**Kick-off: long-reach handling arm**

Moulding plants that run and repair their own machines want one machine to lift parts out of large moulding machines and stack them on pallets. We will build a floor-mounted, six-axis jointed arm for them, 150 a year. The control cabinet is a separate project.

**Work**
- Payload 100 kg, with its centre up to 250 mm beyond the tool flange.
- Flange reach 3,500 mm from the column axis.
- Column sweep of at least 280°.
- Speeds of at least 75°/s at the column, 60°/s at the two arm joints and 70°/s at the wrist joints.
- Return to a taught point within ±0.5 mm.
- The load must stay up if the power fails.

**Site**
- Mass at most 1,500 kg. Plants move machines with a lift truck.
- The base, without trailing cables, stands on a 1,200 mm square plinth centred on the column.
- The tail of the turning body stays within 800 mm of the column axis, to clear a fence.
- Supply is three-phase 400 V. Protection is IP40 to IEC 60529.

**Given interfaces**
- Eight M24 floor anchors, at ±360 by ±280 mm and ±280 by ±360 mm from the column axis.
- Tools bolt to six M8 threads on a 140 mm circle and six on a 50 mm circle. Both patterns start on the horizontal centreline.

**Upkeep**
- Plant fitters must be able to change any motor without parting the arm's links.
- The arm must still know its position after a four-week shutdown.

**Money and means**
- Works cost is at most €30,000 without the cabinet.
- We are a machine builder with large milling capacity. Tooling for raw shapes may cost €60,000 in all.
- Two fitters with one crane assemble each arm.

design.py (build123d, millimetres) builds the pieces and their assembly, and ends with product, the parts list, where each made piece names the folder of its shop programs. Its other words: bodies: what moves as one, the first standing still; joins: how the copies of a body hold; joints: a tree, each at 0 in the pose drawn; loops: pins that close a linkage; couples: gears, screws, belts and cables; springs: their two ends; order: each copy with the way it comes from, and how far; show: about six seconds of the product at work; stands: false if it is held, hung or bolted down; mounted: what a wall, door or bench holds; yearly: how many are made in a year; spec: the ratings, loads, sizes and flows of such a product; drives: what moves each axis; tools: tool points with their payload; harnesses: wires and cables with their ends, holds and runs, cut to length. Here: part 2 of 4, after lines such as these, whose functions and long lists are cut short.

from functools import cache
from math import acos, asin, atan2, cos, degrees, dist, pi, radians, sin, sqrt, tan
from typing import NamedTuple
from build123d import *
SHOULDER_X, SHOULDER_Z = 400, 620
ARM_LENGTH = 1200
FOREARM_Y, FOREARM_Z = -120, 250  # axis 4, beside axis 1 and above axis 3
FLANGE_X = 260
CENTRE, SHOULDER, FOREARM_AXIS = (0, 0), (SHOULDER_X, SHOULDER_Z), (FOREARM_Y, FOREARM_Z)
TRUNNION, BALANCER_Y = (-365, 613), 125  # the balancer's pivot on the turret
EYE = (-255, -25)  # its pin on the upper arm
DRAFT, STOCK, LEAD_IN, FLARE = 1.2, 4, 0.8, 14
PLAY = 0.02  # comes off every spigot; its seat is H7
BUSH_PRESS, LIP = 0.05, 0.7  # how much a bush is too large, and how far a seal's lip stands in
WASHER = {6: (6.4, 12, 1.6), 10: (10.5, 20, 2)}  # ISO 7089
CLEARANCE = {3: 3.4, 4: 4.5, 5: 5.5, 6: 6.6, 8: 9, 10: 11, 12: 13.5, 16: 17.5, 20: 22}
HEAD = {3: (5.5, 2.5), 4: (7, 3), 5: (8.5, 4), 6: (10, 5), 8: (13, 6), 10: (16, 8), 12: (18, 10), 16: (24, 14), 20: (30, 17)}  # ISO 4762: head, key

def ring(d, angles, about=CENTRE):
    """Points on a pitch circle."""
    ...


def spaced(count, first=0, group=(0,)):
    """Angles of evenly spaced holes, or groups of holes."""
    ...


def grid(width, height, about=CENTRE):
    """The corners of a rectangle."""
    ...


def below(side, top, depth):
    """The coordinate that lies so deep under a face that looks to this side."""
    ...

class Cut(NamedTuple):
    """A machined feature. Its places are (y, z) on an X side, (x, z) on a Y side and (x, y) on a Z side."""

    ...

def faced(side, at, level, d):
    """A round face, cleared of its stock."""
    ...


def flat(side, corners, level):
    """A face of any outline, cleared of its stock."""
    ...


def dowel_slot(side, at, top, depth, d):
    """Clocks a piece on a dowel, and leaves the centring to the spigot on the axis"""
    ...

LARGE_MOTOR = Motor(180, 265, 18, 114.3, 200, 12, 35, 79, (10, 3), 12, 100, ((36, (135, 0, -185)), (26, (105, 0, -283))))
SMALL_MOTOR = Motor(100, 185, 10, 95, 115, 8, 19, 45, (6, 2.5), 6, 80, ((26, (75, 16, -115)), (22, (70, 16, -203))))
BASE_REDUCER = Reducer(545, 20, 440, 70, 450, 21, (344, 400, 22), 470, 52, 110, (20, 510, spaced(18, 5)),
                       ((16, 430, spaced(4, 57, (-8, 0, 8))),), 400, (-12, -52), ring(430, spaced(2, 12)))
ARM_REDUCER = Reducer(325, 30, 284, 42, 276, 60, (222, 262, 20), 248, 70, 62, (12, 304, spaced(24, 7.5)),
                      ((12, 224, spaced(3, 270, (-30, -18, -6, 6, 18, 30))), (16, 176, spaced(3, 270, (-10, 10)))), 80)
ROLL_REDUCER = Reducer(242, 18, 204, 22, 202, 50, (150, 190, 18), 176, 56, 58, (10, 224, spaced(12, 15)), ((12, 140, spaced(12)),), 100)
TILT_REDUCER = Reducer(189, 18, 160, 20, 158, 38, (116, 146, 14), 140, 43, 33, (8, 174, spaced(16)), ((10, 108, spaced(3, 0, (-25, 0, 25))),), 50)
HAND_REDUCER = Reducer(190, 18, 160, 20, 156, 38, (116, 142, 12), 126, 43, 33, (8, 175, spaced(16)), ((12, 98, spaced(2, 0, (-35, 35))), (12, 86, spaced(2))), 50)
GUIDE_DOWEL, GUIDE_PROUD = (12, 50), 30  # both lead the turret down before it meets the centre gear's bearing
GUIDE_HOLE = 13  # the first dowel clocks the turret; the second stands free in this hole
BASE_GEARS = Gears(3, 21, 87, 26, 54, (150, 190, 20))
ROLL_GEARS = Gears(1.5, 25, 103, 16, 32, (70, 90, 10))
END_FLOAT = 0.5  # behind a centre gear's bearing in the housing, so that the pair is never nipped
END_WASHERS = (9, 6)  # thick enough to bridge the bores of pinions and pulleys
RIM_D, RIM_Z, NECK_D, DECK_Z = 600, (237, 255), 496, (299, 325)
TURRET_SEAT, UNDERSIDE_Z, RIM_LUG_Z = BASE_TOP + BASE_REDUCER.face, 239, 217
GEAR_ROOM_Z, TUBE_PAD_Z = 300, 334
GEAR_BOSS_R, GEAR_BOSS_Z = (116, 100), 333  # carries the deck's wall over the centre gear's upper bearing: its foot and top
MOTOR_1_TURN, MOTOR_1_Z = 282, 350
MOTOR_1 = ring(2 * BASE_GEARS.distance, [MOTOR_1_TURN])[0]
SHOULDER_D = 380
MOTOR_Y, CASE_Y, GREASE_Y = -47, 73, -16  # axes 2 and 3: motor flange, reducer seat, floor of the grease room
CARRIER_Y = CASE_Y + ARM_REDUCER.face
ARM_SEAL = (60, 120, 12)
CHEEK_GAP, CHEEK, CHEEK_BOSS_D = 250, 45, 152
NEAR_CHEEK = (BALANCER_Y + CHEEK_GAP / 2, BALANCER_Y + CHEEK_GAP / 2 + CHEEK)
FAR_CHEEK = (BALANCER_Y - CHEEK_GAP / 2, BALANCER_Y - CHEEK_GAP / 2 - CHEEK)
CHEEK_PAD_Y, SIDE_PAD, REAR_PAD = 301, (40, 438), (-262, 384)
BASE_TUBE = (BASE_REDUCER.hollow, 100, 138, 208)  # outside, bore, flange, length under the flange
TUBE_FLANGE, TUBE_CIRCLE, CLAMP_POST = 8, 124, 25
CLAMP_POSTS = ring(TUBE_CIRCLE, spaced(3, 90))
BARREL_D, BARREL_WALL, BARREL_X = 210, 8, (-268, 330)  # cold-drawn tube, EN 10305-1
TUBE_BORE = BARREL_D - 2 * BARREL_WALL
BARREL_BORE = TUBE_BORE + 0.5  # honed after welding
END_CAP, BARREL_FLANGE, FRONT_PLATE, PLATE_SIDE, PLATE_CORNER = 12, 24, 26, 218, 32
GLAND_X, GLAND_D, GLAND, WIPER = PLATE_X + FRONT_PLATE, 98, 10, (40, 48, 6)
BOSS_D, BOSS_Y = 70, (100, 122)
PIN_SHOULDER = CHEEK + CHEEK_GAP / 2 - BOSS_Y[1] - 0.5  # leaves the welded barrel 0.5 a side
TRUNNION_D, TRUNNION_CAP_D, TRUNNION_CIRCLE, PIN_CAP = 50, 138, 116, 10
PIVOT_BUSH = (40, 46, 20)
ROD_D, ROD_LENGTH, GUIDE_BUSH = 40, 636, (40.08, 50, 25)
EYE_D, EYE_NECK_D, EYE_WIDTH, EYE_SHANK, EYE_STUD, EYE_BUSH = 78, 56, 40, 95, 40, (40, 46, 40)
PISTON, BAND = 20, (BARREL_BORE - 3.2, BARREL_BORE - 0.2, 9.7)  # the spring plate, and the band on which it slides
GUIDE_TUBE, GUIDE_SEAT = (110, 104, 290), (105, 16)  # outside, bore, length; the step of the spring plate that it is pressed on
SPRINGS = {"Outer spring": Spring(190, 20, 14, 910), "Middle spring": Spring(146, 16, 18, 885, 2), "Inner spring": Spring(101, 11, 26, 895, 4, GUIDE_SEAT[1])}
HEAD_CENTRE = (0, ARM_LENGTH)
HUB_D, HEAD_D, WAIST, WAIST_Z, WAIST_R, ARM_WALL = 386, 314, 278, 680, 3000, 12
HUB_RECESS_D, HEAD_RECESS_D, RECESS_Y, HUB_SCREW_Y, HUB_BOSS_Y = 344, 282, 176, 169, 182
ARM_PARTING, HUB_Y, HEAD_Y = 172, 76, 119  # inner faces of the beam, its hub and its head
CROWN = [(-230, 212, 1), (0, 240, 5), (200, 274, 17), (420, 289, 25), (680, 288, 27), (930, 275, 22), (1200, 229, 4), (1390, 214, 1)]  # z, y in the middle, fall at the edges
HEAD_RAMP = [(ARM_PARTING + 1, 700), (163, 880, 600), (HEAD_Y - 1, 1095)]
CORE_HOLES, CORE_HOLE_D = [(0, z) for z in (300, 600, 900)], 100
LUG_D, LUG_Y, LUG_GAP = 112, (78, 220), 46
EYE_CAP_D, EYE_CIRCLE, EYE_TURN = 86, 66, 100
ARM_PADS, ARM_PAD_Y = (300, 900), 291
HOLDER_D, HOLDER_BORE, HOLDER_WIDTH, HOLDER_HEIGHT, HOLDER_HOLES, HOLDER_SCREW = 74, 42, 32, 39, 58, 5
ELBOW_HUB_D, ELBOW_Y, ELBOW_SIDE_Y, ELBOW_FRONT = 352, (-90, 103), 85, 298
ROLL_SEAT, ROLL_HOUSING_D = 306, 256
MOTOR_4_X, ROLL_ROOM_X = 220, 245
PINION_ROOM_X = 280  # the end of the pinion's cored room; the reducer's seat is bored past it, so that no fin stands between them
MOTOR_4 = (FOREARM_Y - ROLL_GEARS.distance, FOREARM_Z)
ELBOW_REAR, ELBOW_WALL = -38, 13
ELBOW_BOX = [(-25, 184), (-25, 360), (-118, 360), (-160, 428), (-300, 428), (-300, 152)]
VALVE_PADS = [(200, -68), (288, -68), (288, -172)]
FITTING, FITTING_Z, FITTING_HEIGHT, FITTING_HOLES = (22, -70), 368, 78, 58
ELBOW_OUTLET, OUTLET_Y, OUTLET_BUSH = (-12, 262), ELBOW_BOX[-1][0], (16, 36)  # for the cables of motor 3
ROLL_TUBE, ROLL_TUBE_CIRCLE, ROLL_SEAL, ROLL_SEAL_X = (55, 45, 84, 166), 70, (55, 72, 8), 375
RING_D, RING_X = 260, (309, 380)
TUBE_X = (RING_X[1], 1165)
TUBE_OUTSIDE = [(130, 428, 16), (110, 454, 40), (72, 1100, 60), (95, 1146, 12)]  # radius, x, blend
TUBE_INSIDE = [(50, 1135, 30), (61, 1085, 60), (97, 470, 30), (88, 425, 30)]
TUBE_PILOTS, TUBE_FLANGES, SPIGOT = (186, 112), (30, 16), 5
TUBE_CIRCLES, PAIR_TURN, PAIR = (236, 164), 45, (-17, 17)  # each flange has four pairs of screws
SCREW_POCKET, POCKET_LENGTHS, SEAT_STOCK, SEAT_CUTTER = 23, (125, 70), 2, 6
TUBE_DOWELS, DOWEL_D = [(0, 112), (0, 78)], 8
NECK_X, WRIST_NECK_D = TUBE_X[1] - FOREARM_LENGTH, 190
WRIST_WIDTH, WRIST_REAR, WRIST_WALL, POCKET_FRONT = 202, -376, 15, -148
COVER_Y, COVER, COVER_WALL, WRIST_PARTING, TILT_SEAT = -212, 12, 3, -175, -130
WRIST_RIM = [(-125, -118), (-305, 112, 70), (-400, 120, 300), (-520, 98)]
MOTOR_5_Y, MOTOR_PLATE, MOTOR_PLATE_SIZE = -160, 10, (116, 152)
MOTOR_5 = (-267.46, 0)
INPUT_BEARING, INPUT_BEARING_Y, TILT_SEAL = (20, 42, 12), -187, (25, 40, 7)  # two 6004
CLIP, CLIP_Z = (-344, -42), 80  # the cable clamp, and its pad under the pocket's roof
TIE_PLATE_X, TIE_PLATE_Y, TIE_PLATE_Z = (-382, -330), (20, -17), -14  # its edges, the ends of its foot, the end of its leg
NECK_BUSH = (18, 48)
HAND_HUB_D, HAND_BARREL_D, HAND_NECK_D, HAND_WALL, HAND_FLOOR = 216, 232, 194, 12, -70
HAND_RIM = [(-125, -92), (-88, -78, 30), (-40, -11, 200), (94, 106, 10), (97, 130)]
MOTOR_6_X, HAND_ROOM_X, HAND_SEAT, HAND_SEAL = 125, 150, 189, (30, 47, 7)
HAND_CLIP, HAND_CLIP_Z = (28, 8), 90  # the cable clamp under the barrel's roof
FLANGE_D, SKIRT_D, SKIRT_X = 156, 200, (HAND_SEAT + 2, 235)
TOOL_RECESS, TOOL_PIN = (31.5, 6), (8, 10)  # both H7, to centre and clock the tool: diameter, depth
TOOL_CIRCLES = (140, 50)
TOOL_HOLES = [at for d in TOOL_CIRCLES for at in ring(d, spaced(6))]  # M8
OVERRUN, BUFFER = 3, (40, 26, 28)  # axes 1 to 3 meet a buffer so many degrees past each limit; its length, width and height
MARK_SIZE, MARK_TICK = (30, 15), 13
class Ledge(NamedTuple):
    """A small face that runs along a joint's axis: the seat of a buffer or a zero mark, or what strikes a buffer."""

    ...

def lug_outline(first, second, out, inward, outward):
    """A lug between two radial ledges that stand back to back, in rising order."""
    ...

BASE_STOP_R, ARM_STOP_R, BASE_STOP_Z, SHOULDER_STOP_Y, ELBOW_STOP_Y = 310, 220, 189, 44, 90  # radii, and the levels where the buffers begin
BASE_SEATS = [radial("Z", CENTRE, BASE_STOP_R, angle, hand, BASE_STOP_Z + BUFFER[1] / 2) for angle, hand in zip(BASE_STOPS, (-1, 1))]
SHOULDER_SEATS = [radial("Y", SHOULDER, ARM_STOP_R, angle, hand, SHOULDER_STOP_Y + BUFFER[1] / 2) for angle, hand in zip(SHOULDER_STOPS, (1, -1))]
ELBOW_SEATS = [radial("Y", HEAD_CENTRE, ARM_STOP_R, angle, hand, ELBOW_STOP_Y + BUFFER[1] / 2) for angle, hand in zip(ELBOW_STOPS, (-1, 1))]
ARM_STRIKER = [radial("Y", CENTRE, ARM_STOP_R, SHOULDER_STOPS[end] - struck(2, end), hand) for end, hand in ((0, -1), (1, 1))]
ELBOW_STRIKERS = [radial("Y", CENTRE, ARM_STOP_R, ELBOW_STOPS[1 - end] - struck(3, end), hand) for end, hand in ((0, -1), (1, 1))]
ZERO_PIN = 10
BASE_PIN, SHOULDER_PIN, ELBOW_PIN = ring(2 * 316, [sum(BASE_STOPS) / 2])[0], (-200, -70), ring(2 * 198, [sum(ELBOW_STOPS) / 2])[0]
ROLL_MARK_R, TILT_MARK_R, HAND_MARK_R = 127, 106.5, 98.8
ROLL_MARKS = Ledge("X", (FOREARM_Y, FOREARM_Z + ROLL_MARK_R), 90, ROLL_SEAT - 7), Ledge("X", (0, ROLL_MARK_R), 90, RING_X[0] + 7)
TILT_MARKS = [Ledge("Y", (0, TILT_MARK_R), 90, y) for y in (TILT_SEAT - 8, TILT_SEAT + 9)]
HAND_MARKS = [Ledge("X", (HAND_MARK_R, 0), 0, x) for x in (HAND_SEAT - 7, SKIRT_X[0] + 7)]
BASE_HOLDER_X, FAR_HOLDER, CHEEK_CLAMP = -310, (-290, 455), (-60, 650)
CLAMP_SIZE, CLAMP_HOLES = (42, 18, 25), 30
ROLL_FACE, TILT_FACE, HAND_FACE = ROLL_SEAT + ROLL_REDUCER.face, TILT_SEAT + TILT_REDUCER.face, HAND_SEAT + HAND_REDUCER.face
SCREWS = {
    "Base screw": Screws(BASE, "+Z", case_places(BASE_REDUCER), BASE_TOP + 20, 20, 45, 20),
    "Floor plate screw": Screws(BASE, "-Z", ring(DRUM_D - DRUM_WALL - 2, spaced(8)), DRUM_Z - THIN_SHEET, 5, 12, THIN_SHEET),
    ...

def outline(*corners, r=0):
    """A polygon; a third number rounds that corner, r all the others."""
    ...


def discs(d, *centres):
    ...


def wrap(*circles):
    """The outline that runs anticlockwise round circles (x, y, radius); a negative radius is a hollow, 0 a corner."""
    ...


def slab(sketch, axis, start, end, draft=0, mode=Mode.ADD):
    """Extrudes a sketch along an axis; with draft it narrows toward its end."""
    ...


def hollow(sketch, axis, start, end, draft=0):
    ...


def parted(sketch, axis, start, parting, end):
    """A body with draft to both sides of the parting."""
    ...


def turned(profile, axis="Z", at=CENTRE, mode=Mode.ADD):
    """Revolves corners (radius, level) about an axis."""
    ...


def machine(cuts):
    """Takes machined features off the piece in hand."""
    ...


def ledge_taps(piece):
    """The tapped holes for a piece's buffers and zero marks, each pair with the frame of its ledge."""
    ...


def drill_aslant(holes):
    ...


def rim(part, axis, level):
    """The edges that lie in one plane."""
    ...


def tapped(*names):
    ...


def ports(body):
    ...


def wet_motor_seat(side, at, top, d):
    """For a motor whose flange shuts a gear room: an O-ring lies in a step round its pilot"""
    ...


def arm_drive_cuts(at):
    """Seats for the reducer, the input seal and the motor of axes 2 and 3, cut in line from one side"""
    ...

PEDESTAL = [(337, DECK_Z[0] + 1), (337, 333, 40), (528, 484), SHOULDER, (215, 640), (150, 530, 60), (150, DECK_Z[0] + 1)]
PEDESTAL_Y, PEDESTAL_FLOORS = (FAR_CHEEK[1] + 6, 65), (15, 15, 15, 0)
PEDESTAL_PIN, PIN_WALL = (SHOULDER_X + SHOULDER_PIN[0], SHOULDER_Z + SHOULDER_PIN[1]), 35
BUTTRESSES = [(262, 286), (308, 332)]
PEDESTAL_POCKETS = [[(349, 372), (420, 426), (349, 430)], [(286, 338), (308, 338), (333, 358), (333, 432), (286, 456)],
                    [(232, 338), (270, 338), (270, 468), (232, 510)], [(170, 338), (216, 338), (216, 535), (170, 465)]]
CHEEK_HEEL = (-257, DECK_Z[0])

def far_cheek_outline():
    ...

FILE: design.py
@cache
def turret_casting():
    radius, seat = SHOULDER_D / 2, TURRET_SEAT - STOCK
    with BuildPart() as cheek:
        slab(wrap((*CHEEK_HEEL, 0), (166, DECK_Z[0], 0), (66, 364, 100), (-70, 654, -190), (*TRUNNION, CHEEK_BOSS_D / 2)), "Y", *NEAR_CHEEK, DRAFT)
        fillet(rim(cheek, "Y", NEAR_CHEEK[1]), 5)
        hollow(wrap((-250, 355, 8), (122, 355, 8), (58, 364, 72), (-70, 654, -218), (-279, 568, 5), (*TRUNNION, -92), (-345, 516, 6)), "Y", NEAR_CHEEK[1], NEAR_CHEEK[1] - 14, 10)
        slab(discs(TRUNNION_CAP_D, TRUNNION), "Y", NEAR_CHEEK[1], NEAR_CHEEK[1] + STOCK, 5)
        for pad, size in ((SIDE_PAD, (50, 64)), (REAR_PAD, (44, 72))):
            slab(outline(*grid(*size, pad), r=6), "Y", NEAR_CHEEK[0], CHEEK_PAD_Y + STOCK, DRAFT)
    with BuildPart() as lugs:
        turned([(276, RIM_LUG_Z), (RIM_D / 2 - 1, RIM_LUG_Z), (RIM_D / 2 - 1, RIM_Z[0] + 4), (276, RIM_Z[0] + 4)])
        with BuildSketch():
            for angle in spaced(4, 0, (-10, 10))[:-2]:  # the lug for the buffers stands in place of the last pair
                add(outline(*ring(500, (angle - 6, angle + 6)), *ring(640, (angle + 6, angle - 6))))
        extrude(amount=300, mode=Mode.INTERSECT)
    with BuildPart() as turret:
        # rim, neck and deck
        turned([(0, RIM_Z[0]), (RIM_D / 2, RIM_Z[0]), (RIM_D / 2, RIM_Z[1], 5), (NECK_D / 2, RIM_Z[1] + 5, 14), (NECK_D / 2, DECK_Z[1]), (0, DECK_Z[1])])
        add(lugs.part)
        slab(lug_outline(*BASE_SEATS, STOCK, 18, 22), "Z", BASE_STOP_Z, RIM_Z[1] - 3)
        slab(lug_outline(*BASE_SEATS, STOCK, 70, 22), "Z", RIM_Z[0], RIM_Z[1] + 20)
        slab(outline((335, -88, 8), (335, 88, 8), (190, 150), (160, 150), (160, NEAR_CHEEK[0] + 2), (CHEEK_HEEL[0] + 4, NEAR_CHEEK[0] + 2), (CHEEK_HEEL[0] + 4, -60, 12), (190, -150)), "Z", *DECK_Z)
        for y in (-72, 0, 72):
            slab(outline((230, RIM_Z[1] - 4), (287, RIM_Z[1] - 4), (332, DECK_Z[0] + 1), (230, DECK_Z[0] + 1)), "Y", y - 8, y + 8)
        slab(outline(*grid(184, 178, MOTOR_1), r=20), "Z", DECK_Z[0] + 2, MOTOR_1_Z + STOCK)
        hollow(discs(BASE_TUBE[2] + 14), "Z", DECK_Z[1], MOTOR_1_Z + STOCK)
        slab(discs(BASE_TUBE[2] + 14), "Z", DECK_Z[1], TUBE_PAD_Z + STOCK)
        turned([(0, DECK_Z[1] - 1), (GEAR_BOSS_R[0], DECK_Z[1] - 1), (GEAR_BOSS_R[1], GEAR_BOSS_Z, 10), (0, GEAR_BOSS_Z)])
        # shoulder housing on its pedestal
        turned([(0, MOTOR_Y - STOCK), (radius - 1.2, MOTOR_Y - STOCK, 16), (radius, 0), (radius - 1.7, CASE_Y + STOCK), (0, CASE_Y + STOCK)], "Y", SHOULDER)
        parted(outline(*PEDESTAL), "Y", PEDESTAL_Y[0], 0, PEDESTAL_Y[1])
        far, near, deck = *PEDESTAL_Y, DECK_Z[1]
        slab(outline((near - 1, deck - 1), (near + 20, deck - 1), (near + 0.5, deck + 0.5, 10), (near - 1, deck + 20)), "X", 154, 333)
        for sides in BUTTRESSES:
            slab(outline((far + 4, deck - 4), (-87, deck - 4), (-87, deck - 1), (-68, deck + 0.5, 24), (far + 4, 450)), "X", *sides)
        for corners, floor in zip(PEDESTAL_POCKETS, PEDESTAL_FLOORS):
            hollow(outline(*corners, r=10), "Y", near + 1, floor)
        slab(outline((SHOULDER_X - 32, 800), (SHOULDER_X + 32, 800), (SHOULDER_X + 11, 876, 5), (SHOULDER_X - 11, 876, 5)), "Y", 0, 40, DRAFT)
        front, rear = SHOULDER_SEATS
        slab(outline((520, 490), (*front.at(-24, -30), 5), front.at(-24, STOCK), front.at(50, STOCK)), "Y", 0, SHOULDER_STOP_Y + BUFFER[1], DRAFT)
        slab(outline(rear.at(-50, STOCK), rear.at(24, STOCK), (*rear.at(24, -26), 5), rear.at(-50, -62)), "Y", 0, SHOULDER_STOP_Y + BUFFER[1], DRAFT)
        # the balancer's cheeks
        slab(far_cheek_outline(), "Y", *FAR_CHEEK, DRAFT)
        hollow(outline((-175, TUBE_PAD_Z + STOCK), (130, TUBE_PAD_Z + STOCK), (130, 555, 60), (-270, 555, 40)), "Y", 1, FAR_CHEEK[1] - 1)
        hollow(outline((-280, 580), (170, 580), (170, 664), (-280, 664), r=12), "Y", FAR_CHEEK[0], FAR_CHEEK[0] - 20, 10)
        hollow(discs(40, PEDESTAL_PIN), "Y", FAR_CHEEK[1], near - PIN_WALL, DRAFT)
        slab(discs(TRUNNION_CAP_D, TRUNNION), "Y", FAR_CHEEK[1], FAR_CHEEK[1] - STOCK, 5)
        slab(discs(28, (-152, -22)), "Z", 680, 718)
        add(cheek.part)
        # gear room and grease room
        turned([(0, RIM_Z[0]), (BASE_REDUCER.carrier_d / 2 - STOCK, RIM_Z[0]), (BASE_REDUCER.carrier_d / 2 - STOCK, seat), (195, seat), (195, GEAR_ROOM_Z, 10),
                (112, GEAR_ROOM_Z), (108, GEAR_ROOM_Z - STOCK), (BASE_GEARS.bearing[1] / 2 - STOCK, GEAR_ROOM_Z - STOCK), (BASE_GEARS.bearing[1] / 2 - STOCK, 316),
                (BASE_TUBE[0] / 2 - STOCK, 316), (BASE_TUBE[0] / 2 - STOCK, 345), (0, 345)], mode=Mode.SUBTRACT)
        hollow(discs(84, MOTOR_1), "Z", seat + 18, MOTOR_1_Z + STOCK)
        turned(grease_room(), "Y", SHOULDER, Mode.SUBTRACT)
    return turret.part


def grease_room():
    """Behind the reducers of axes 2 and 3, as cast"""
    wide, narrow, boss = ARM_REDUCER.spigot_d / 2 - STOCK, LARGE_MOTOR.pilot / 2 - STOCK, ARM_SEAL[1] / 2 + 10
    return [(0, MOTOR_Y - STOCK), (narrow, MOTOR_Y - STOCK), (narrow, GREASE_Y + STOCK), (boss, GREASE_Y + STOCK), (boss + 2, GREASE_Y - 1), (wide, GREASE_Y - 1, 10),
            (wide, CASE_Y + STOCK), (0, CASE_Y + STOCK)]


# Some screw holes go through, to hold it for milling
TURRET_TOOLING = [Cut("drill", "+Y", SCREWS["Side bracket screw"].at, CHEEK_PAD_Y + 6, CHEEK + 12, 5),
                  *[Cut("drill", side, SCREWS["Near trunnion screw"].at, below(side, cheek[1], -STOCK), CHEEK + STOCK, 6) for side, cheek in (("+Y", NEAR_CHEEK), ("-Y", FAR_CHEEK))],
                  *[Cut("drill", side, SCREWS["Shoulder case screw"].at[2::12], below(side, y, -STOCK), 66, 8) for side, y in (("+Y", CASE_Y), ("-Y", MOTOR_Y))]]
TURRET_SCREW_SEATS = [Cut("face", "+Z", SCREWS["Turret screw"].at[k::3], SCREWS["Turret screw"].top + STOCK, STOCK, 28) for k in range(3)]
TURRET_CUTS = [
    faced("-Z", [CENTRE], UNDERSIDE_Z, BASE_REDUCER.flange_d + 5),
    Cut("seat", "-Z", [CENTRE], UNDERSIDE_Z, TURRET_SEAT - UNDERSIDE_Z, BASE_REDUCER.carrier_d),
    faced("-Z", [CENTRE], GEAR_ROOM_Z, 230),
    Cut("seat", "-Z", [CENTRE], GEAR_ROOM_Z, BASE_GEARS.bearing[2] + END_FLOAT, BASE_GEARS.bearing[1]),
    Cut("bore", "-Z", [CENTRE], GEAR_ROOM_Z + BASE_GEARS.bearing[2], 1, BASE_GEARS.bearing[1] - 12),
    Cut("seat", "-Z", [CENTRE], GEAR_ROOM_Z + BASE_GEARS.bearing[2] + 1, 18, BASE_TUBE[0]),
    Cut("back", "-Z", [CENTRE], TUBE_PAD_Z, 6, BASE_TUBE[2] + 3),
    Cut("flare", "-Z", [CENTRE], TUBE_PAD_Z - 4, 5, BASE_TUBE[0]),
    dowel_slot("-Z", BASE_REDUCER.dowels[0], TURRET_SEAT, GUIDE_PROUD + 2, GUIDE_DOWEL[0]),
    Cut("drill", "-Z", BASE_REDUCER.dowels[1:], TURRET_SEAT, GUIDE_PROUD + 2, GUIDE_HOLE),
    flat("+Z", grid(188, 181, MOTOR_1), MOTOR_1_Z),
    *wet_motor_seat("+Z", MOTOR_1, MOTOR_1_Z, LARGE_MOTOR.pilot),
    faced("+Y", [SHOULDER], CASE_Y, SHOULDER_D + 4),
    faced("-Y", [SHOULDER], MOTOR_Y, SHOULDER_D),
    *arm_drive_cuts(SHOULDER),
    faced("+Y", [TRUNNION], NEAR_CHEEK[1], TRUNNION_CAP_D + 4),
    faced("-Y", [TRUNNION], FAR_CHEEK[1], TRUNNION_CAP_D + 4),
    Cut("seat", "+Y", [TRUNNION], NEAR_CHEEK[1], CHEEK + 1, TRUNNION_D),
    Cut("seat", "-Y", [TRUNNION], FAR_CHEEK[1], CHEEK + 1, TRUNNION_D),
    faced("+Y", [SIDE_PAD, REAR_PAD], CHEEK_PAD_Y, 88),
    *TURRET_SCREW_SEATS, SCREWS["Turret screw"].clear(),
    *tapped("Base tube screw", "Motor 1 screw", "Shoulder case screw", "Motor 2 screw", "Near trunnion screw", "Far trunnion screw", "Side bracket screw", "Rear bracket screw"),
    *[seat.milled("-Z", BASE_STOP_Z - 2, BASE_STOP_Z + BUFFER[1] + 1, 68) for seat in BASE_SEATS],
    *[seat.milled("+Y", CASE_Y, SHOULDER_STOP_Y - 1) for seat in SHOULDER_SEATS],
    Cut("ream", "-Z", [BASE_PIN], BASE_STOP_Z, RIM_Z[1] + 22 - BASE_STOP_Z, ZERO_PIN),
    Cut("ream", "+Y", [PEDESTAL_PIN], PEDESTAL_Y[1], PIN_WALL + 2, ZERO_PIN),
    *[Cut("tap", "-Y", ring(holes, (90, 270), at), FAR_CHEEK[1], depth, d) for holes, at, depth, d in ((HOLDER_HOLES, FAR_HOLDER, CHEEK + 2, HOLDER_SCREW), (CLAMP_HOLES, CHEEK_CLAMP, 12, 5))],
    *ports("turret"),
]


def make_turret():
    with BuildPart() as turret:
        add(turret_casting())
        machine(TURRET_TOOLING + TURRET_CUTS)
        drill_aslant(ledge_taps("Turret"))
    return turret.part


# ================================================================ upper arm
def arm_outline(inset=0):
    flank = WAIST / 2 + WAIST_R
    return wrap((*CENTRE, HUB_D / 2 - inset), (flank, WAIST_Z, -WAIST_R - inset), (*HEAD_CENTRE, HEAD_D / 2 - inset), (-flank, WAIST_Z, -WAIST_R - inset))


def trim_arm(inset=0):
    """Gives the arm its crowned outer face."""
    sections = []
    for z, y, fall in CROWN:
        with BuildSketch(Plane.XY.offset(z)) as section:
            with BuildLine():
                edge = y - inset - fall * (2 * 210 / WAIST) ** 2
                ThreePointArc((-210, edge), (0, y - inset), (210, edge))
                Polyline((210, edge), (210, 340), (-210, 340), (-210, edge))
            make_face()
        sections.append(section.sketch)
    loft(sections, mode=Mode.SUBTRACT)


def arm_room(wall):
    """The cored room between the hubs"""
    with BuildPart() as room:
        slab(arm_outline(wall + 2), "Y", ARM_PARTING + wall, 310)
        hollow(discs(HUB_RECESS_D + 2 * wall + 30), "Y", 0, 320)
        hollow(discs(HEAD_RECESS_D + 2 * wall + 20, HEAD_CENTRE), "Y", 0, 320)
        trim_arm(wall)
    return room.part


HUBS = [(CENTRE, HUB_RECESS_D, 0), (HEAD_CENTRE, HEAD_RECESS_D, 180)]  # centre, recess, turn of the screw pattern


@cache
def upper_arm_casting():
    with BuildPart() as lug:
        parted(wrap((*EYE, LUG_D / 2), (-130, -14, 80)), "Y", LUG_Y[0], ARM_PARTING, LUG_Y[1] - 2)
        fillet(rim(lug, "Y", LUG_Y[1] - 2), 5)
        slab(discs(EYE_CAP_D + 6, EYE), "Y", LUG_Y[1] - 2, LUG_Y[1] + STOCK, 5)
        hollow(outline(*grid(160, 240, (-278, 0))), "Y", BALANCER_Y - LUG_GAP / 2, BALANCER_Y + LUG_GAP / 2)
    with BuildPart() as head:
        slab(arm_outline(), "Y", ARM_PARTING, HEAD_Y, DRAFT)
        hollow(outline(*HEAD_RAMP, (HEAD_Y - 1, -HUB_D), (ARM_PARTING + 1, -HUB_D)), "X", -HUB_D, HUB_D)
    with BuildPart() as arm:
        slab(arm_outline(), "Y", ARM_PARTING, 310, DRAFT)
        trim_arm()
        fillet(arm.faces().filter_by(GeomType.BSPLINE).sort_by(SortBy.AREA)[-1].edges(), 6)
        slab(discs(HUB_D), "Y", ARM_PARTING, HUB_Y, DRAFT)
        add([head.part, lug.part])
        # the striker of axis 2, and the rib for the buffers of axis 3
        slab(lug_outline(*ARM_STRIKER, 2.2 - BUFFER[2], 28, 24), "Y", ARM_PARTING, SHOULDER_STOP_Y, DRAFT)
        slab(lug_outline(*ARM_STRIKER, -BUFFER[2], 50, 0), "Y", ARM_PARTING, HUB_Y + 4, DRAFT)
        slab(lug_outline(*ELBOW_SEATS, STOCK, 39, 23), "Y", ARM_PARTING, ELBOW_STOP_Y, DRAFT)
        add(arm_room(ARM_WALL), mode=Mode.SUBTRACT)
        hollow(discs(CORE_HOLE_D, *CORE_HOLES), "Y", HEAD_Y, ARM_PARTING + ARM_WALL)
        for z in ARM_PADS:
            slab(wrap((-40, z, 24), (40, z, 24)), "Y", 262, ARM_PAD_Y + STOCK, 10)
        for centre, recess, turn in HUBS:
            turned([(0, HUB_BOSS_Y + STOCK), (58, HUB_BOSS_Y + STOCK), (61, RECESS_Y), (recess / 2 - 3, RECESS_Y, 8), (recess / 2 + 1, 300), (0, 300)], "Y", centre, Mode.SUBTRACT)
            with BuildPart(mode=Mode.PRIVATE) as rib:
                slab(outline((56, -10), (recess / 2 + 2, -10), (recess / 2 + 2, 10), (56, 10)), "Y", RECESS_Y - 1, 210, 4)
                hollow(outline((50, HUB_BOSS_Y - 3), (180, 202), (180, 220), (50, 220)), "Z", -20, 20)
            for angle in spaced(3, 90 + turn):
                add(Pos(0, 0, centre[1]) * Rot(0, -angle, 0) * rib.part)
            steps = [(ARM_REDUCER.nose_d / 2 + 5, CARRIER_Y - 11), (ARM_REDUCER.carrier_d / 2 - STOCK, CARRIER_Y - 11), (ARM_REDUCER.carrier_d / 2 - STOCK - 1, CARRIER_Y - STOCK), (0, CARRIER_Y - STOCK)]
            skirt = [(145, 70)] if turn else [(169, 70), (167, HEAD_Y, 3), (144, HEAD_Y)]
            turned([(0, 70), *skirt, *steps], "Y", centre, Mode.SUBTRACT)
    return arm.part


def screw_bed(centre, angle):
    """The milled floor under one cluster of hub screws."""
    return ring(262, [angle + a for a in range(-42, 43, 14)], centre) + ring(136, [angle + a for a in (36, 0, -36)], centre)


ARM_TOOLING = Cut("drill", "+Y", ring(306, spaced(3, 270)) + ring(200, (41, 259), HEAD_CENTRE), RECESS_Y, RECESS_Y - HEAD_Y, 5.5)  # holds it for milling
ARM_PAD_TAPS = [SCREWS[name].tapped(34) for name in ("Lower plate screw", "Upper plate screw")]
UPPER_ARM_CUTS = [
    faced("-Y", [CENTRE, HEAD_CENTRE], CARRIER_Y - 7, ARM_REDUCER.nose_d + 8),
    Cut("seat", "-Y", [CENTRE, HEAD_CENTRE], CARRIER_Y - 7, 7, ARM_REDUCER.carrier_d),
    faced("+Y", [CENTRE, HEAD_CENTRE], HUB_BOSS_Y, 124),
    *[Cut("pocket", "+Y", screw_bed(centre, angle), RECESS_Y + 1, RECESS_Y + 1 - HUB_SCREW_Y, 22) for centre, _, turn in HUBS for angle in spaced(3, 270 + turn)],
    *[flat("+Y", grid(136, 56, (0, z)), ARM_PAD_Y) for z in ARM_PADS],
    faced("+Y", [EYE], LUG_Y[1], EYE_CAP_D + 10),
    *[Cut("bore", side, [EYE], y, abs(y - BALANCER_Y) - LUG_GAP / 2 + 1, EYE_BUSH[0] - 0.6) for side, y in zip(("-Y", "+Y"), LUG_Y)],
    Cut("line", "-Y", [EYE], LUG_Y[0], LUG_Y[1] - LUG_Y[0] + 1, EYE_BUSH[0]), Cut("lead", "+Y", [EYE], LUG_Y[1], LEAD_IN, EYE_BUSH[0]),
    *[SCREWS[name].clear() for name in ("Hub screw", "Head screw", "Large hub screw", "Large head screw")],
    *tapped("Eye pin screw", "Hub bracket screw"), *ARM_PAD_TAPS,
    *[seat.milled("-Y", ELBOW_STOP_Y - 2, ELBOW_STOP_Y + BUFFER[1] + 1, 100) for seat in ELBOW_SEATS],
    Cut("ream", "-Y", [SHOULDER_PIN], LUG_Y[0], 16, ZERO_PIN), Cut("ream", "-Y", [(ELBOW_PIN[0], ARM_LENGTH + ELBOW_PIN[1])], ELBOW_STOP_Y, 16, ZERO_PIN),
    *ports("upper arm"),
]


def make_upper_arm():
    with BuildPart() as arm:
        add(upper_arm_casting())
        machine([ARM_TOOLING, *UPPER_ARM_CUTS])
        drill_aslant(ledge_taps("Upper arm"))
    return arm.part


# ================================================================ elbow housing
def elbow_box_outline(inset=0):
    with BuildSketch() as sketch:
        add(outline(*ELBOW_BOX, r=20))
        if inset:
            offset(amount=-inset)
    return sketch.sketch


@cache
def elbow_casting():
    radius, near = ELBOW_HUB_D / 2, ELBOW_Y[1] + STOCK
    with BuildPart() as knee:
        slab(outline((140, -100), (ELBOW_FRONT, 18, 12), (ELBOW_FRONT, 230, 8), (187, 230, 60), (20, 170), CENTRE), "Y", -196, ELBOW_SIDE_Y)
        fillet(rim(knee, "Y", ELBOW_SIDE_Y), 4)
        hollow(outline((280, -197), (165, ELBOW_Y[0] + 2), (-10, ELBOW_Y[0] + 2), (-10, -197)), "Z", -120, ELBOW_BOX[0][1] + 5)
        hollow(outline((8, 44), (72, 44), (72, 212), (22, 212), (8, 170), r=6), "X", ELBOW_FRONT + 1, 200)
        hollow(outline((-182, 46), (-140, 46), (-140, 108), (-182, 120), r=6), "X", ELBOW_FRONT + 1, 276)
        for y0, y1, z0, z1, floor in ((-4, 72, -52, 30, 190), (-62, -17, -66, 118, 186), (-127, -75, -30, 108, 224)):
            hollow(outline((y0, z0), (y1, z0), (y1, z1), (y0, z1), r=8), "X", ELBOW_FRONT + 1, floor)
    front, rear = ELBOW_STRIKERS
    with BuildPart() as strikers:
        face = 0.3 - BUFFER[2]
        slab(outline(front.at(-42, face), (*front.at(50, face), 4), (*front.at(30, face - 46), 4), front.at(-54, face - 46)), "Y", ELBOW_SIDE_Y - 10, 140, DRAFT)
        hollow(outline((160, 109), (280, 140), (160, 140)), "Z", -60, 80)
        parted(outline(rear.at(56, face), (*rear.at(-20, face), 4), (*rear.at(-20, face - 24), 4), rear.at(80, face - 62)), "Y", 50, ELBOW_SIDE_Y - 10, ELBOW_STOP_Y + BUFFER[1])
        hollow(discs(ELBOW_HUB_D + 2), "Y", near, 141)
    with BuildPart() as elbow:
        turned([(0, ELBOW_Y[0]), (radius + 2, ELBOW_Y[0], 10), (radius - 2.2, near), (0, near)], "Y")
        add([knee.part, strikers.part])
        slab(wrap((*ELBOW_PIN, 15), (*CENTRE, 130)), "Y", 60, ELBOW_SIDE_Y)  # the ear for the gauge pin
        slab(elbow_box_outline(), "X", ELBOW_REAR - STOCK, ROLL_ROOM_X - 5)
        slab(outline((ELBOW_Y[0] + 10, 150), (-26, 150), (-26, 200), (ELBOW_Y[0] + 10, 200)), "X", ELBOW_REAR + 4, 100)
        turned([(0, 132), (146, 132, 8), (146, 172, 8), (ROLL_HOUSING_D / 2, 176, 5), (ROLL_HOUSING_D / 2, ROLL_SEAT + STOCK), (0, ROLL_SEAT + STOCK)], "X", FOREARM_AXIS)
        slab(discs(90, MOTOR_4), "X", MOTOR_4_X, ELBOW_FRONT - 4)
        slab(outline(*grid(116, 76, (FITTING[0] + 18, FITTING[1])), r=8), "Z", 345, FITTING_Z + STOCK)
        slab(discs(28, *VALVE_PADS), "Z", 340, 388)
        # motor room, gear room and grease room
        hollow(elbow_box_outline(ELBOW_WALL), "X", ELBOW_REAR - STOCK, MOTOR_4_X - STOCK)
        turned([(0, MOTOR_4_X - 10), (22, MOTOR_4_X - 10), (22, ROLL_ROOM_X + STOCK), (86, ROLL_ROOM_X + STOCK), (86, 283), (ROLL_REDUCER.spigot_d / 2 - STOCK, 286),
                (ROLL_REDUCER.spigot_d / 2 - STOCK, ROLL_SEAT + STOCK), (0, ROLL_SEAT + STOCK)], "X", FOREARM_AXIS, Mode.SUBTRACT)
        hollow(discs(52, MOTOR_4), "X", MOTOR_4_X - 10, PINION_ROOM_X)
        turned([(0, 146), (114, 146, 10), (114, MOTOR_4_X - STOCK, 6), (0, MOTOR_4_X - STOCK)], "X", FOREARM_AXIS, Mode.SUBTRACT)
        hollow(wrap((72, 163, 9), (*CENTRE, -168), (166, 70, 8), (170, 166, 14)), "Y", -72, ELBOW_SIDE_Y - 16)
        hollow(discs(40, (-27, 153)), "X", 150, 272)
        hollow(wrap((-27, 153, 21), (-60, 188, 24)), "X", 150, MOTOR_4_X - STOCK)
        turned(grease_room(), "Y", mode=Mode.SUBTRACT)
        hollow(discs(ARM_REDUCER.flange_d - 2 * STOCK), "Y", CASE_Y + STOCK, near)
        turned([(0, ELBOW_Y[0]), (163, ELBOW_Y[0]), (161, MOTOR_Y - STOCK, 3), (0, MOTOR_Y - STOCK)], "Y", mode=Mode.SUBTRACT)
    return elbow.part


# Some screw holes go through, to hold it for milling
ELBOW_TOOLING = [*[Cut("drill", side, SCREWS["Elbow case screw"].at[1::4], top, 66, 8) for side, top in (("+Y", CASE_Y + STOCK), ("-Y", MOTOR_Y - STOCK))],
                 Cut("drill", "+X", SCREWS["Roll case screw"].at[3:5], ROLL_SEAT + STOCK, ROLL_SEAT - MOTOR_4_X + 2 * STOCK, 8)]
ELBOW_CUTS = [
    faced("+Y", [CENTRE], ELBOW_Y[1], ELBOW_HUB_D + 2),
    Cut("bore", "+Y", [CENTRE], ELBOW_Y[1], ELBOW_Y[1] - CASE_Y, ARM_REDUCER.flange_d + 3),
    faced("-Y", [CENTRE], MOTOR_Y, 248),
    *arm_drive_cuts(CENTRE),
    faced("+X", [FOREARM_AXIS], ROLL_SEAT, ROLL_HOUSING_D + 4),
    Cut("seat", "+X", [FOREARM_AXIS], ROLL_SEAT, ROLL_SEAT - PINION_ROOM_X + STOCK, ROLL_REDUCER.spigot_d),
    faced("+X", [FOREARM_AXIS], ROLL_ROOM_X, 168),
    Cut("seat", "+X", [FOREARM_AXIS], ROLL_ROOM_X, ROLL_GEARS.bearing[2] + END_FLOAT, ROLL_GEARS.bearing[1]),
    Cut("bore", "+X", [FOREARM_AXIS], ROLL_ROOM_X - ROLL_GEARS.bearing[2], 1, ROLL_GEARS.bearing[1] - 7),
    flat("-X", [(-15, 184), (-15, 440), (-312, 440), (-312, 149)], ELBOW_REAR),
    flat("-X", grid(SMALL_MOTOR.side + 4, SMALL_MOTOR.side + 4, MOTOR_4), MOTOR_4_X),
    flat("-X", grid(ROLL_TUBE[2] + 22, ROLL_TUBE[2] + 2, (FOREARM_Y - 10, FOREARM_Z)), MOTOR_4_X),
    *wet_motor_seat("-X", MOTOR_4, MOTOR_4_X, SMALL_MOTOR.pilot),
    Cut("seat", "+X", [FOREARM_AXIS], ROLL_ROOM_X - ROLL_GEARS.bearing[2] - 1, 19, ROLL_TUBE[0]), Cut("lead", "-X", [FOREARM_AXIS], MOTOR_4_X, LEAD_IN, ROLL_TUBE[0]),
    flat("+Z", grid(128, 88, (FITTING[0] + 18, FITTING[1] + 3)), FITTING_Z),
    Cut("drill", "+Z", [FITTING], FITTING_Z, 24, 44),
    Cut("drill", "-Y", [ELBOW_OUTLET], OUTLET_Y, ELBOW_WALL, OUTLET_BUSH[1]),
    Cut("ream", "+Y", [ELBOW_PIN], ELBOW_SIDE_Y, 27, ZERO_PIN),
    ROLL_MARKS[0].milled("+X", ROLL_SEAT + STOCK, ROLL_SEAT - MARK_SIZE[1] - 1, 56),
    Cut("tap", "+Z", VALVE_PADS, 388, 14, 10),  # for the user's valves
    *tapped("Elbow case screw", "Motor 3 screw", "Roll case screw", "Motor 4 screw", "Roll tube screw", "Elbow cover screw", "Fitting screw"),
    *ports("elbow"),
]


def make_elbow_housing():
    with BuildPart() as elbow:
        add(elbow_casting())
        machine(ELBOW_TOOLING + ELBOW_CUTS)
        drill_aslant(ledge_taps("Elbow housing"))
    return elbow.part


# ================================================================ forearm tube
TUBE_SCREWS = [SCREWS[name] for name in ("Forearm screw", "Wrist screw")]


def tube_seats(side):
    """The washers' seats of one pair of screws at each end, milled from the side with the tube turned by PAIR_TURN."""
    half, cuts = WASHER[10][1] / 2, []
    for screws, circle, outside in zip(TUBE_SCREWS, TUBE_CIRCLES, (RING_D, WRIST_NECK_D)):
        x = below(screws.side, screws.top, WASHER[10][2] - SEAT_CUTTER / 2)
        cuts += [Cut("slot", side, [(x, across - half), (x, across + half)], below(side, 0, -outside / 2), round(outside / 2 - height + half + 1), SEAT_CUTTER)
                 for height, across in ring(circle, PAIR)]
    return cuts


FOREARM_SEATS = [cut for side in ("+Z", "+Y", "-Z", "-Y") for cut in tube_seats(side)]


@cache
def forearm_casting():
    rear, front = TUBE_X[0] - STOCK, TUBE_X[1] + STOCK
    with BuildPart() as tube:
        turned([(RING_D / 2, rear), *TUBE_OUTSIDE, (WRIST_NECK_D / 2, front), (TUBE_INSIDE[0][0], front), *TUBE_INSIDE, (TUBE_INSIDE[-1][0], rear)], "X")
        for screws, circle, length in zip(TUBE_SCREWS, TUBE_CIRCLES, POCKET_LENGTHS):  # each pair of pockets is cast on a shell core
            end = below(screws.side, screws.top, WASHER[10][2] - SEAT_STOCK)
            for angle in spaced(4, PAIR_TURN):
                for at in ring(circle, spaced(1, angle, PAIR)):
                    hollow(wrap((*at, SCREW_POCKET / 2), (*ring(60, [angle], at)[0], SCREW_POCKET / 2)), "X", end, below(screws.side, end, -length))
    return tube.part

FOREARM_CUTS = [
    faced("-X", [CENTRE], TUBE_X[0], RING_D + 12),
    Cut("seat", "-X", [CENTRE], TUBE_X[0], SPIGOT + 1, TUBE_PILOTS[0]),
    faced("+X", [CENTRE], TUBE_X[1], WRIST_NECK_D + 6),
    Cut("seat", "+X", [CENTRE], TUBE_X[1], SPIGOT + 1, TUBE_PILOTS[1]),
    *[Cut("drill", side, screws.at, x, flange + SEAT_STOCK, CLEARANCE[10]) for side, screws, x, flange in zip(("-X", "+X"), TUBE_SCREWS, TUBE_X, TUBE_FLANGES)],
    *[dowel_slot(side, at, x, 12, DOWEL_D) for side, at, x in zip(("-X", "+X"), TUBE_DOWELS, TUBE_X)],
]


def make_forearm_tube():
    with BuildPart() as seated:
        add(forearm_casting().rotate(Axis.X, PAIR_TURN))
        machine(FOREARM_SEATS)
    with BuildPart() as tube:
        add(seated.part.rotate(Axis.X, -PAIR_TURN))
        machine(FOREARM_CUTS)
    return tube.part


# ================================================================ wrist body
def wrist_outline(inset=0):
    return wrap((*CENTRE, WRIST_WIDTH / 2 - inset), (WRIST_REAR, 0, WRIST_WIDTH / 2 - inset))


def pocket_outline(inset=0):
    corner, half = 48, WRIST_WIDTH / 2
    return wrap((POCKET_FRONT - corner, corner - half, corner - inset), (POCKET_FRONT - corner, half - corner, corner - inset), (WRIST_REAR, 0, half - inset))


@cache
def wrist_casting():
    shelf, mouth = TILT_SEAT - 2, outline(*WRIST_RIM, (WRIST_RIM[-1][0], 150), (WRIST_RIM[0][0], 150))
    with BuildPart() as front:  # the room in which the tilting housing swings
        slab(outline((POCKET_FRONT - 46, -130), (130, -130), (130, 130), (POCKET_FRONT - 46, 130)), "Y", shelf, 140)
        hollow(pocket_outline(-1), "Y", WRIST_PARTING, 150, DRAFT)
        fillet([e for e in rim(front, "Y", shelf) if e.center().X < 0 and abs(e.center().Z) < WRIST_WIDTH / 2], 24)
    with BuildPart() as wrist:
        parted(wrist_outline(), "Y", COVER_Y - STOCK, WRIST_PARTING, 130)
        add(front.part, mode=Mode.SUBTRACT)
        hollow(mouth, "Z", -130, 130)
        slab(discs(TILT_REDUCER.flange_d + 7), "Y", shelf, TILT_SEAT + STOCK, 5)
        turned([(0, NECK_X - SPIGOT - STOCK), (TUBE_PILOTS[1] / 2 + STOCK, NECK_X - SPIGOT - STOCK), (TUBE_PILOTS[1] / 2 + STOCK, NECK_X - STOCK),
                (WRIST_NECK_D / 2, NECK_X - STOCK), (WRIST_NECK_D / 2, WRIST_REAR), (0, WRIST_REAR)], "X")
        hollow(pocket_outline(WRIST_WALL + 2), "Y", 130, MOTOR_5_Y + 20, DRAFT)
        fillet([e for e in wrist.edges() if all(mouth.wire().distance_to(tuple(e @ t)[:2]) < 0.01 for t in (0, 0.5, 1)) and (abs((e % 0).Z) < 0.999 or e.length > 40)], 4)
        fillet(wrist.edges().filter_by(GeomType.BSPLINE).sort_by(SortBy.LENGTH)[-1], 10)
        hollow(discs(92), "X", NECK_X + 5, WRIST_REAR)
        slab(outline(*grid(58, 94, (sum(TIE_PLATE_X) / 2, -22)), r=6), "Z", CLIP_Z + 10, CLIP_Z)
        parted(outline(*ring(190, (104, 76)), (18, TILT_MARK_R + 3), (-18, TILT_MARK_R + 3)), "Y", WRIST_PARTING - 2, WRIST_PARTING, shelf)  # the zero mark's pad
        # belt room
        hollow(wrist_outline(WRIST_WALL + 1), "Y", COVER_Y - STOCK, INPUT_BEARING_Y + 3, 3)
        slab(discs(78), "Y", INPUT_BEARING_Y + 3, INPUT_BEARING_Y - STOCK, 5)
        hollow(wrap((-135, -64, 20), (-135, 64, 20), (WRIST_REAR, 0, 84)), "Y", INPUT_BEARING_Y + 3, MOTOR_5_Y - STOCK, 3)
        hollow(outline(*grid(120, 108, MOTOR_5), r=10), "Y", MOTOR_5_Y - STOCK, MOTOR_5_Y + 21)
        hollow(discs(TILT_REDUCER.spigot_d - 2 * STOCK), "Y", TILT_SEAT + STOCK, TILT_SEAT - 19, 3)
    return wrist.part


TILT_ROOM_Y = TILT_SEAT - TILT_REDUCER.spigot - 3
NOSE_FLAT = Ledge("Y", ring(WRIST_WIDTH - 6, [-35])[0], -35, TILT_SEAT)
WRIST_CUTS = [
    flat("-Y", grid(WRIST_WIDTH - WRIST_REAR + 8, WRIST_WIDTH + 8, (WRIST_REAR / 2, 0)), COVER_Y),
    faced("-Y", [CENTRE], INPUT_BEARING_Y, 82),
    Cut("seat", "-Y", [CENTRE], INPUT_BEARING_Y, 2 * INPUT_BEARING[2], INPUT_BEARING[1]),
    Cut("bore", "-Y", [CENTRE], INPUT_BEARING_Y + 2 * INPUT_BEARING[2], 4, 35),
    flat("-Y", grid(200, 160, (MOTOR_5[0] + 32, 0)), MOTOR_5_Y),
    faced("+Y", [CENTRE], TILT_SEAT, TILT_REDUCER.flange_d + 11),
    *[ledge.milled("+Y", TILT_SEAT + STOCK, TILT_SEAT - MARK_SIZE[1] - 2) for ledge in (TILT_MARKS[0], NOSE_FLAT)],
    Cut("seat", "+Y", [CENTRE], TILT_SEAT, TILT_SEAT - TILT_ROOM_Y, TILT_REDUCER.spigot_d),
    Cut("seat", "+Y", [CENTRE], TILT_ROOM_Y, TILT_SEAL[2] + 0.5, TILT_SEAL[1]),
    faced("-X", [CENTRE], NECK_X - SPIGOT, TUBE_PILOTS[1] + 12),
    Cut("pilot", "-X", [CENTRE], NECK_X - SPIGOT, SPIGOT, TUBE_PILOTS[1] - PLAY),
    Cut("drill", "-X", [CENTRE], NECK_X - SPIGOT, 5 + SPIGOT, NECK_BUSH[1]),
    Cut("tap", "+Z", ring(CLAMP_HOLES, (90, 270), CLIP), WRIST_WIDTH / 2, WRIST_WIDTH / 2 - CLIP_Z + 2, 5),
    Cut("tap", "+Z", SCREWS["Tie plate screw"].at, WRIST_WIDTH / 2, WRIST_WIDTH / 2 - CLIP_Z + 2, 4),
    Cut("tap", "-Z", [(-312, 88), (-337, 88)], -WRIST_WIDTH / 2, 22, 5),  # for the user's hose clip
    SCREWS["Wrist screw"].tapped()._replace(top=NECK_X), Cut("ream", "-X", TUBE_DOWELS[1:], NECK_X, 10, DOWEL_D),
    *tapped("Tilt case screw", "Retainer screw", "Motor plate screw", "Jack block screw", "Belt cover screw"),
    *ports("forearm"),
]


def make_wrist_body():
    with BuildPart() as wrist:
        add(wrist_casting())
        machine(WRIST_CUTS)
        drill_aslant(ledge_taps("Wrist body"))
    return wrist.part


# ================================================================ tilting housing
@cache
def tilting_casting():
    barrel, neck = HAND_BARREL_D / 2, HAND_NECK_D / 2
    with BuildPart() as room:
        turned([(0, -20), (barrel - HAND_WALL - 8, -20), (barrel - HAND_WALL, 94, 8), (76, 104, 8), (76, MOTOR_6_X - STOCK), (0, MOTOR_6_X - STOCK)], "X")
        slab(discs(HAND_HUB_D - 2 * HAND_WALL), "Y", HAND_FLOOR - 10, 20)
        hollow(outline(*grid(300, 300)), "Y", HAND_FLOOR, -120)
    with BuildPart() as hand:
        slab(discs(HAND_HUB_D), "Y", TILT_SEAT + 2 - STOCK, 8)
        turned([(0, -30), (barrel - 7, -30), (barrel, 104, 5), (neck, 114, 24), (neck, HAND_SEAT + STOCK), (0, HAND_SEAT + STOCK)], "X")
        hollow(outline(*HAND_RIM, (HAND_RIM[0][0], HAND_RIM[-1][1])), "Z", -130, 130)
        add(room.part, mode=Mode.SUBTRACT)
        slab(outline(*grid(CLAMP_SIZE[0] + 4, CLAMP_SIZE[1] + 6, HAND_CLIP), r=4), "Z", HAND_CLIP_Z + 14, HAND_CLIP_Z)
        parted(outline(*grid(20, 16, (HAND_SEAT + STOCK - 10, HAND_MARK_R - 6))), "Z", -16, 0, 16)  # the zero mark's pad
        # rooms for the two reducers
        turned([(0, MOTOR_6_X - 10), (18, MOTOR_6_X - 10), (18, HAND_ROOM_X), (HAND_REDUCER.spigot_d / 2 - STOCK, HAND_ROOM_X, 6),
                (HAND_REDUCER.spigot_d / 2 - STOCK, HAND_SEAT + STOCK), (0, HAND_SEAT + STOCK)], "X", mode=Mode.SUBTRACT)
        turned([(0, TILT_SEAT - 5), (93, TILT_SEAT - 5), (93, -105), (76, -105), (76, TILT_FACE - 7), (0, TILT_FACE - 7)], "Y", mode=Mode.SUBTRACT)
    return hand.part


TILTING_CUTS = [
    faced("-Y", [CENTRE], TILT_SEAT + 2, HAND_HUB_D + 4),
    Cut("bore", "-Y", [CENTRE], TILT_SEAT + 2, 27, TILT_REDUCER.flange_d + 4),
    Cut("bore", "-Y", [CENTRE], TILT_SEAT + 29, 11, TILT_REDUCER.nose_d + 4),
    Cut("seat", "-Y", [CENTRE], TILT_FACE - 3, 3, TILT_REDUCER.carrier_d),
    faced("+X", [CENTRE], HAND_SEAT, HAND_NECK_D + 14),
    Cut("seat", "+X", [CENTRE], HAND_SEAT, HAND_REDUCER.spigot + 2, HAND_REDUCER.spigot_d),
    flat("-X", grid(SMALL_MOTOR.side + 4, SMALL_MOTOR.side + 4), MOTOR_6_X),
    Cut("seat", "-X", [CENTRE], MOTOR_6_X, 5, SMALL_MOTOR.pilot),
    Cut("seat", "-X", [CENTRE], MOTOR_6_X + 5, HAND_SEAL[2] + 2, HAND_SEAL[1]),
    SCREWS["Tilt carrier screw"].washer_seats(3), SCREWS["Tilt carrier screw"].clear(),
    TILT_MARKS[1].milled("-Y", TILT_SEAT - 2, TILT_SEAT + MARK_SIZE[1] + 3), HAND_MARKS[0].milled("+X", HAND_SEAT + STOCK, HAND_SEAT - MARK_SIZE[1] - 2),
    Cut("tap", "+Z", ring(CLAMP_HOLES, (0, 180), HAND_CLIP), HAND_BARREL_D / 2, HAND_BARREL_D / 2 - HAND_CLIP_Z + 2, 5),
    *tapped("Hand case screw", "Motor 6 screw"),
    *ports("hand"),
]


def make_tilting_housing():
    with BuildPart() as hand:
        add(tilting_casting())
        machine(TILTING_CUTS)
        drill_aslant(ledge_taps("Tilting housing"))
    return hand.part


# ================================================================ turned pieces: corners (radius, level), outside first
def shaft(*steps):
    """Corners of a stepped outside, from (diameter, from, to) in rising order, with a lead-in at each proud edge."""
    corners = []
    for k, (d, start, end) in enumerate(steps):
        proud = [d and (not 0 <= j < len(steps) or steps[j][0] < d - 2.5 * LEAD_IN) for j in (k - 1, k + 1)]
        corners += [(d / 2 - LEAD_IN, start), (d / 2, start + LEAD_IN)] if proud[0] else [(d / 2, start)]
        corners += [(d / 2, end - LEAD_IN), (d / 2 - LEAD_IN, end)] if proud[1] else [(d / 2, end)]
    return corners


class Round(NamedTuple):
    """A turned piece: steps (diameter, from, to) outside and inside (0 where a bore is blind), grooves likewise, and the cuts that follow."""

    axis: str
    outside: list
    inside: list = []
    grooves: list = []
    cuts: list = []

    def bore(self):
        return [(-r, level) for r, level in shaft(*[(-d, start, end) for d, start, end in self.inside])]


def turn(piece):
    outside = shaft(*piece.outside)
    inside = piece.bore() or [(0, outside[0][1]), (0, outside[-1][1])]
    turned(outside + inside[::-1], piece.axis)
    for d, start, end in piece.grooves:
        turned([(d / 2, start), (d / 2 + 4, start), (d / 2 + 4, end), (d / 2, end)], piece.axis, mode=Mode.SUBTRACT)
    machine(piece.cuts)


def cap_holes(circle):
    return [Cut("drill", "+Z", ring(circle, spaced(4)), PIN_CAP, PIN_CAP, CLEARANCE[8])]


BASE_TUBE_RINGS, ROLL_TUBE_RING = (TUBE_PAD_Z - 6.5, 190), MOTOR_4_X + 7
TURNED = {
    "Base cable tube": Round(
        "Z", [(BASE_TUBE[0] - 0.1, TUBE_PAD_Z - BASE_TUBE[3], TUBE_PAD_Z), (BASE_TUBE[2], TUBE_PAD_Z, TUBE_PAD_Z + TUBE_FLANGE)],
        [(BASE_TUBE[1], TUBE_PAD_Z - BASE_TUBE[3], TUBE_PAD_Z + TUBE_FLANGE)], [(BASE_TUBE[0] - 5, z - 2, z + 2) for z in BASE_TUBE_RINGS],
        [SCREWS["Base tube screw"].clear(), Cut("tap", "+Z", CLAMP_POSTS, TUBE_PAD_Z + TUBE_FLANGE, TUBE_FLANGE + 2, 6)]),
    "Roll cable tube": Round(
        "X", [(ROLL_TUBE[2], MOTOR_4_X - TUBE_FLANGE, MOTOR_4_X), (ROLL_TUBE[0] - 0.06, MOTOR_4_X, MOTOR_4_X + ROLL_TUBE[3])],
        [(ROLL_TUBE[1], MOTOR_4_X - TUBE_FLANGE, MOTOR_4_X + ROLL_TUBE[3])], [(ROLL_TUBE[0] - 5, ROLL_TUBE_RING - 2, ROLL_TUBE_RING + 2)],
        [SCREWS["Roll tube screw"].clear()._replace(at=ring(ROLL_TUBE_CIRCLE, spaced(3)))]),
    "Roll ring": Round(
        "X", [(RING_D, *RING_X), (TUBE_PILOTS[0] - PLAY, RING_X[1], RING_X[1] + SPIGOT)],
        [(ROLL_REDUCER.flange_d + 3, RING_X[0], 337), (ROLL_REDUCER.nose_d + 5, 337, ROLL_FACE - 4), (ROLL_REDUCER.carrier_d, ROLL_FACE - 4, ROLL_FACE),
         (ROLL_TUBE[0] + 5, ROLL_FACE, ROLL_SEAL_X), (ROLL_SEAL[1], ROLL_SEAL_X, RING_X[1] + SPIGOT)], [],
        [SCREWS["Roll carrier screw"].clear(), *tapped("Forearm screw"), Cut("ream", "+X", TUBE_DOWELS[:1], RING_X[1], 10, DOWEL_D),
         ROLL_MARKS[1].milled("-X", RING_X[0], RING_X[0] + MARK_SIZE[1] + 1, 80)]),
    "Tool flange": Round(  # its skirt turns round the reducer's case, and has a hole for the key over each case screw
        "X", [(SKIRT_D, *SKIRT_X), (FLANGE_D, SKIRT_X[1], FLANGE_X)],
        [(HAND_REDUCER.flange_d + 1.5, SKIRT_X[0], 217), (HAND_REDUCER.nose_d + 4, 217, HAND_FACE - 3), (HAND_REDUCER.carrier_d, HAND_FACE - 3, HAND_FACE), (0, HAND_FACE, FLANGE_X)], [],
        [Cut("seat", "+X", [CENTRE], FLANGE_X, *TOOL_RECESS[::-1]), Cut("ream", "+X", ring(TOOL_CIRCLES[0], [90]), FLANGE_X, *TOOL_PIN[::-1]),
         Cut("tap", "+X", TOOL_HOLES, FLANGE_X, 14, 8), SCREWS["Flange screw"].sunk(13), SCREWS["Flange screw"].clear(),
         SCREWS["Hand case screw"].clear()._replace(top=SKIRT_X[1]), HAND_MARKS[1].milled("-X", SKIRT_X[0], SKIRT_X[0] + MARK_SIZE[1] + 1)]),
    "Trunnion pin": Round(
        "Z", [(PIVOT_BUSH[0] - 0.2, -PIN_SHOULDER - PIVOT_BUSH[2] + 0.5, -PIN_SHOULDER), (TRUNNION_D - 2 * PLAY, -PIN_SHOULDER, 0), (TRUNNION_CAP_D, 0, PIN_CAP), (56, PIN_CAP, 2 * PIN_CAP)], cuts=cap_holes(TRUNNION_CIRCLE)),
    "Eye pin": Round("Z", [(EYE_BUSH[0] - 0.06, LUG_Y[0] - LUG_Y[1] + 1, 0), (EYE_CAP_D, 0, PIN_CAP)], cuts=cap_holes(EYE_CIRCLE)),
    "Trunnion boss": Round("Z", [(BOSS_D - 0.2, *BOSS_Y)], [(0, BOSS_Y[0], BOSS_Y[1] - PIVOT_BUSH[2]), (PIVOT_BUSH[1] - 3, BOSS_Y[1] - PIVOT_BUSH[2], BOSS_Y[1])], [],
                           [Cut("seat", "+Z", [CENTRE], BOSS_Y[1], PIVOT_BUSH[2], PIVOT_BUSH[1])]),  # bored after welding
    "End cap": Round("X", [(BARREL_D, BARREL_X[0] - END_CAP, BARREL_X[0]), (TUBE_BORE - 0.4, BARREL_X[0], BARREL_X[0] + 3)],
                     cuts=[Cut("drill", "+X", [(0, -70)], BARREL_X[0] + 3, END_CAP + 3, 8)]),  # with a breather
    "Spring plate": Round(
        "Z", [(BARREL_BORE - 1.4, -PISTON, 0), (GUIDE_SEAT[0] + 2 * BUSH_PRESS, 0, GUIDE_SEAT[1]),
              (SPRINGS["Inner spring"].outside - 2 * SPRINGS["Inner spring"].wire - 2, GUIDE_SEAT[1], PISTON + 10)],
        [(HEAD[20][0] + 3, -PISTON, 0), (CLEARANCE[20], 0, PISTON), (ROD_D + 0.1, PISTON, PISTON + 10)],
        [(BAND[0], -PISTON / 2 - 5, -PISTON / 2 + 5)], [Cut("drill", "+Z", [(29.5, 0)], PISTON + 10, 2 * PISTON + 10, 10)]),  # the hole lets the air by
    "Guide tube": Round("Z", [(GUIDE_TUBE[0], 0, GUIDE_TUBE[2])], [(GUIDE_SEAT[0], 0, GUIDE_SEAT[1] + 2), (GUIDE_TUBE[1], GUIDE_SEAT[1] + 2, GUIDE_TUBE[2])]),
    "Large end washer": Round("Z", [(44, 0, END_WASHERS[0])], cuts=[Cut("drill", "+Z", [CENTRE], END_WASHERS[0], END_WASHERS[0], CLEARANCE[12])]),
    "Small end washer": Round("Z", [(26, 0, END_WASHERS[1])], cuts=[Cut("drill", "+Z", [CENTRE], END_WASHERS[1], END_WASHERS[1], CLEARANCE[6])]),
    "Gland": Round("X", [(GLAND_D, GLAND_X, GLAND_X + GLAND)], [(WIPER[1], GLAND_X, GLAND_X + WIPER[2]), (ROD_D + 2, GLAND_X + WIPER[2], GLAND_X + GLAND)], [], [SCREWS["Gland screw"].clear()]),
}


def round_blank(piece):
    with BuildPart() as blank:
        turn(piece._replace(cuts=[]))
    return blank.part


def make_round(name):
    with BuildPart() as piece:
        turn(TURNED[name])
        drill_aslant(ledge_taps(name))
    return piece.part


def make_base_cable_tube():
    return make_round("Base cable tube")


def make_roll_cable_tube():
    return make_round("Roll cable tube")


def make_roll_ring():
    return make_round("Roll ring")


def make_guide_tube():
    return make_round("Guide tube")


def make_tool_flange():
    return make_round("Tool flange")


def make_trunnion_pin():
    return make_round("Trunnion pin")


def make_eye_pin():
    return make_round("Eye pin")


def make_trunnion_boss():
    return make_round("Trunnion boss")


def make_end_cap():
    return make_round("End cap")


def make_spring_plate():
    return make_round("Spring plate")


def make_large_end_washer():
    return make_round("Large end washer")


def make_small_end_washer():
    return make_round("Small end washer")


def make_gland():
    return make_round("Gland")
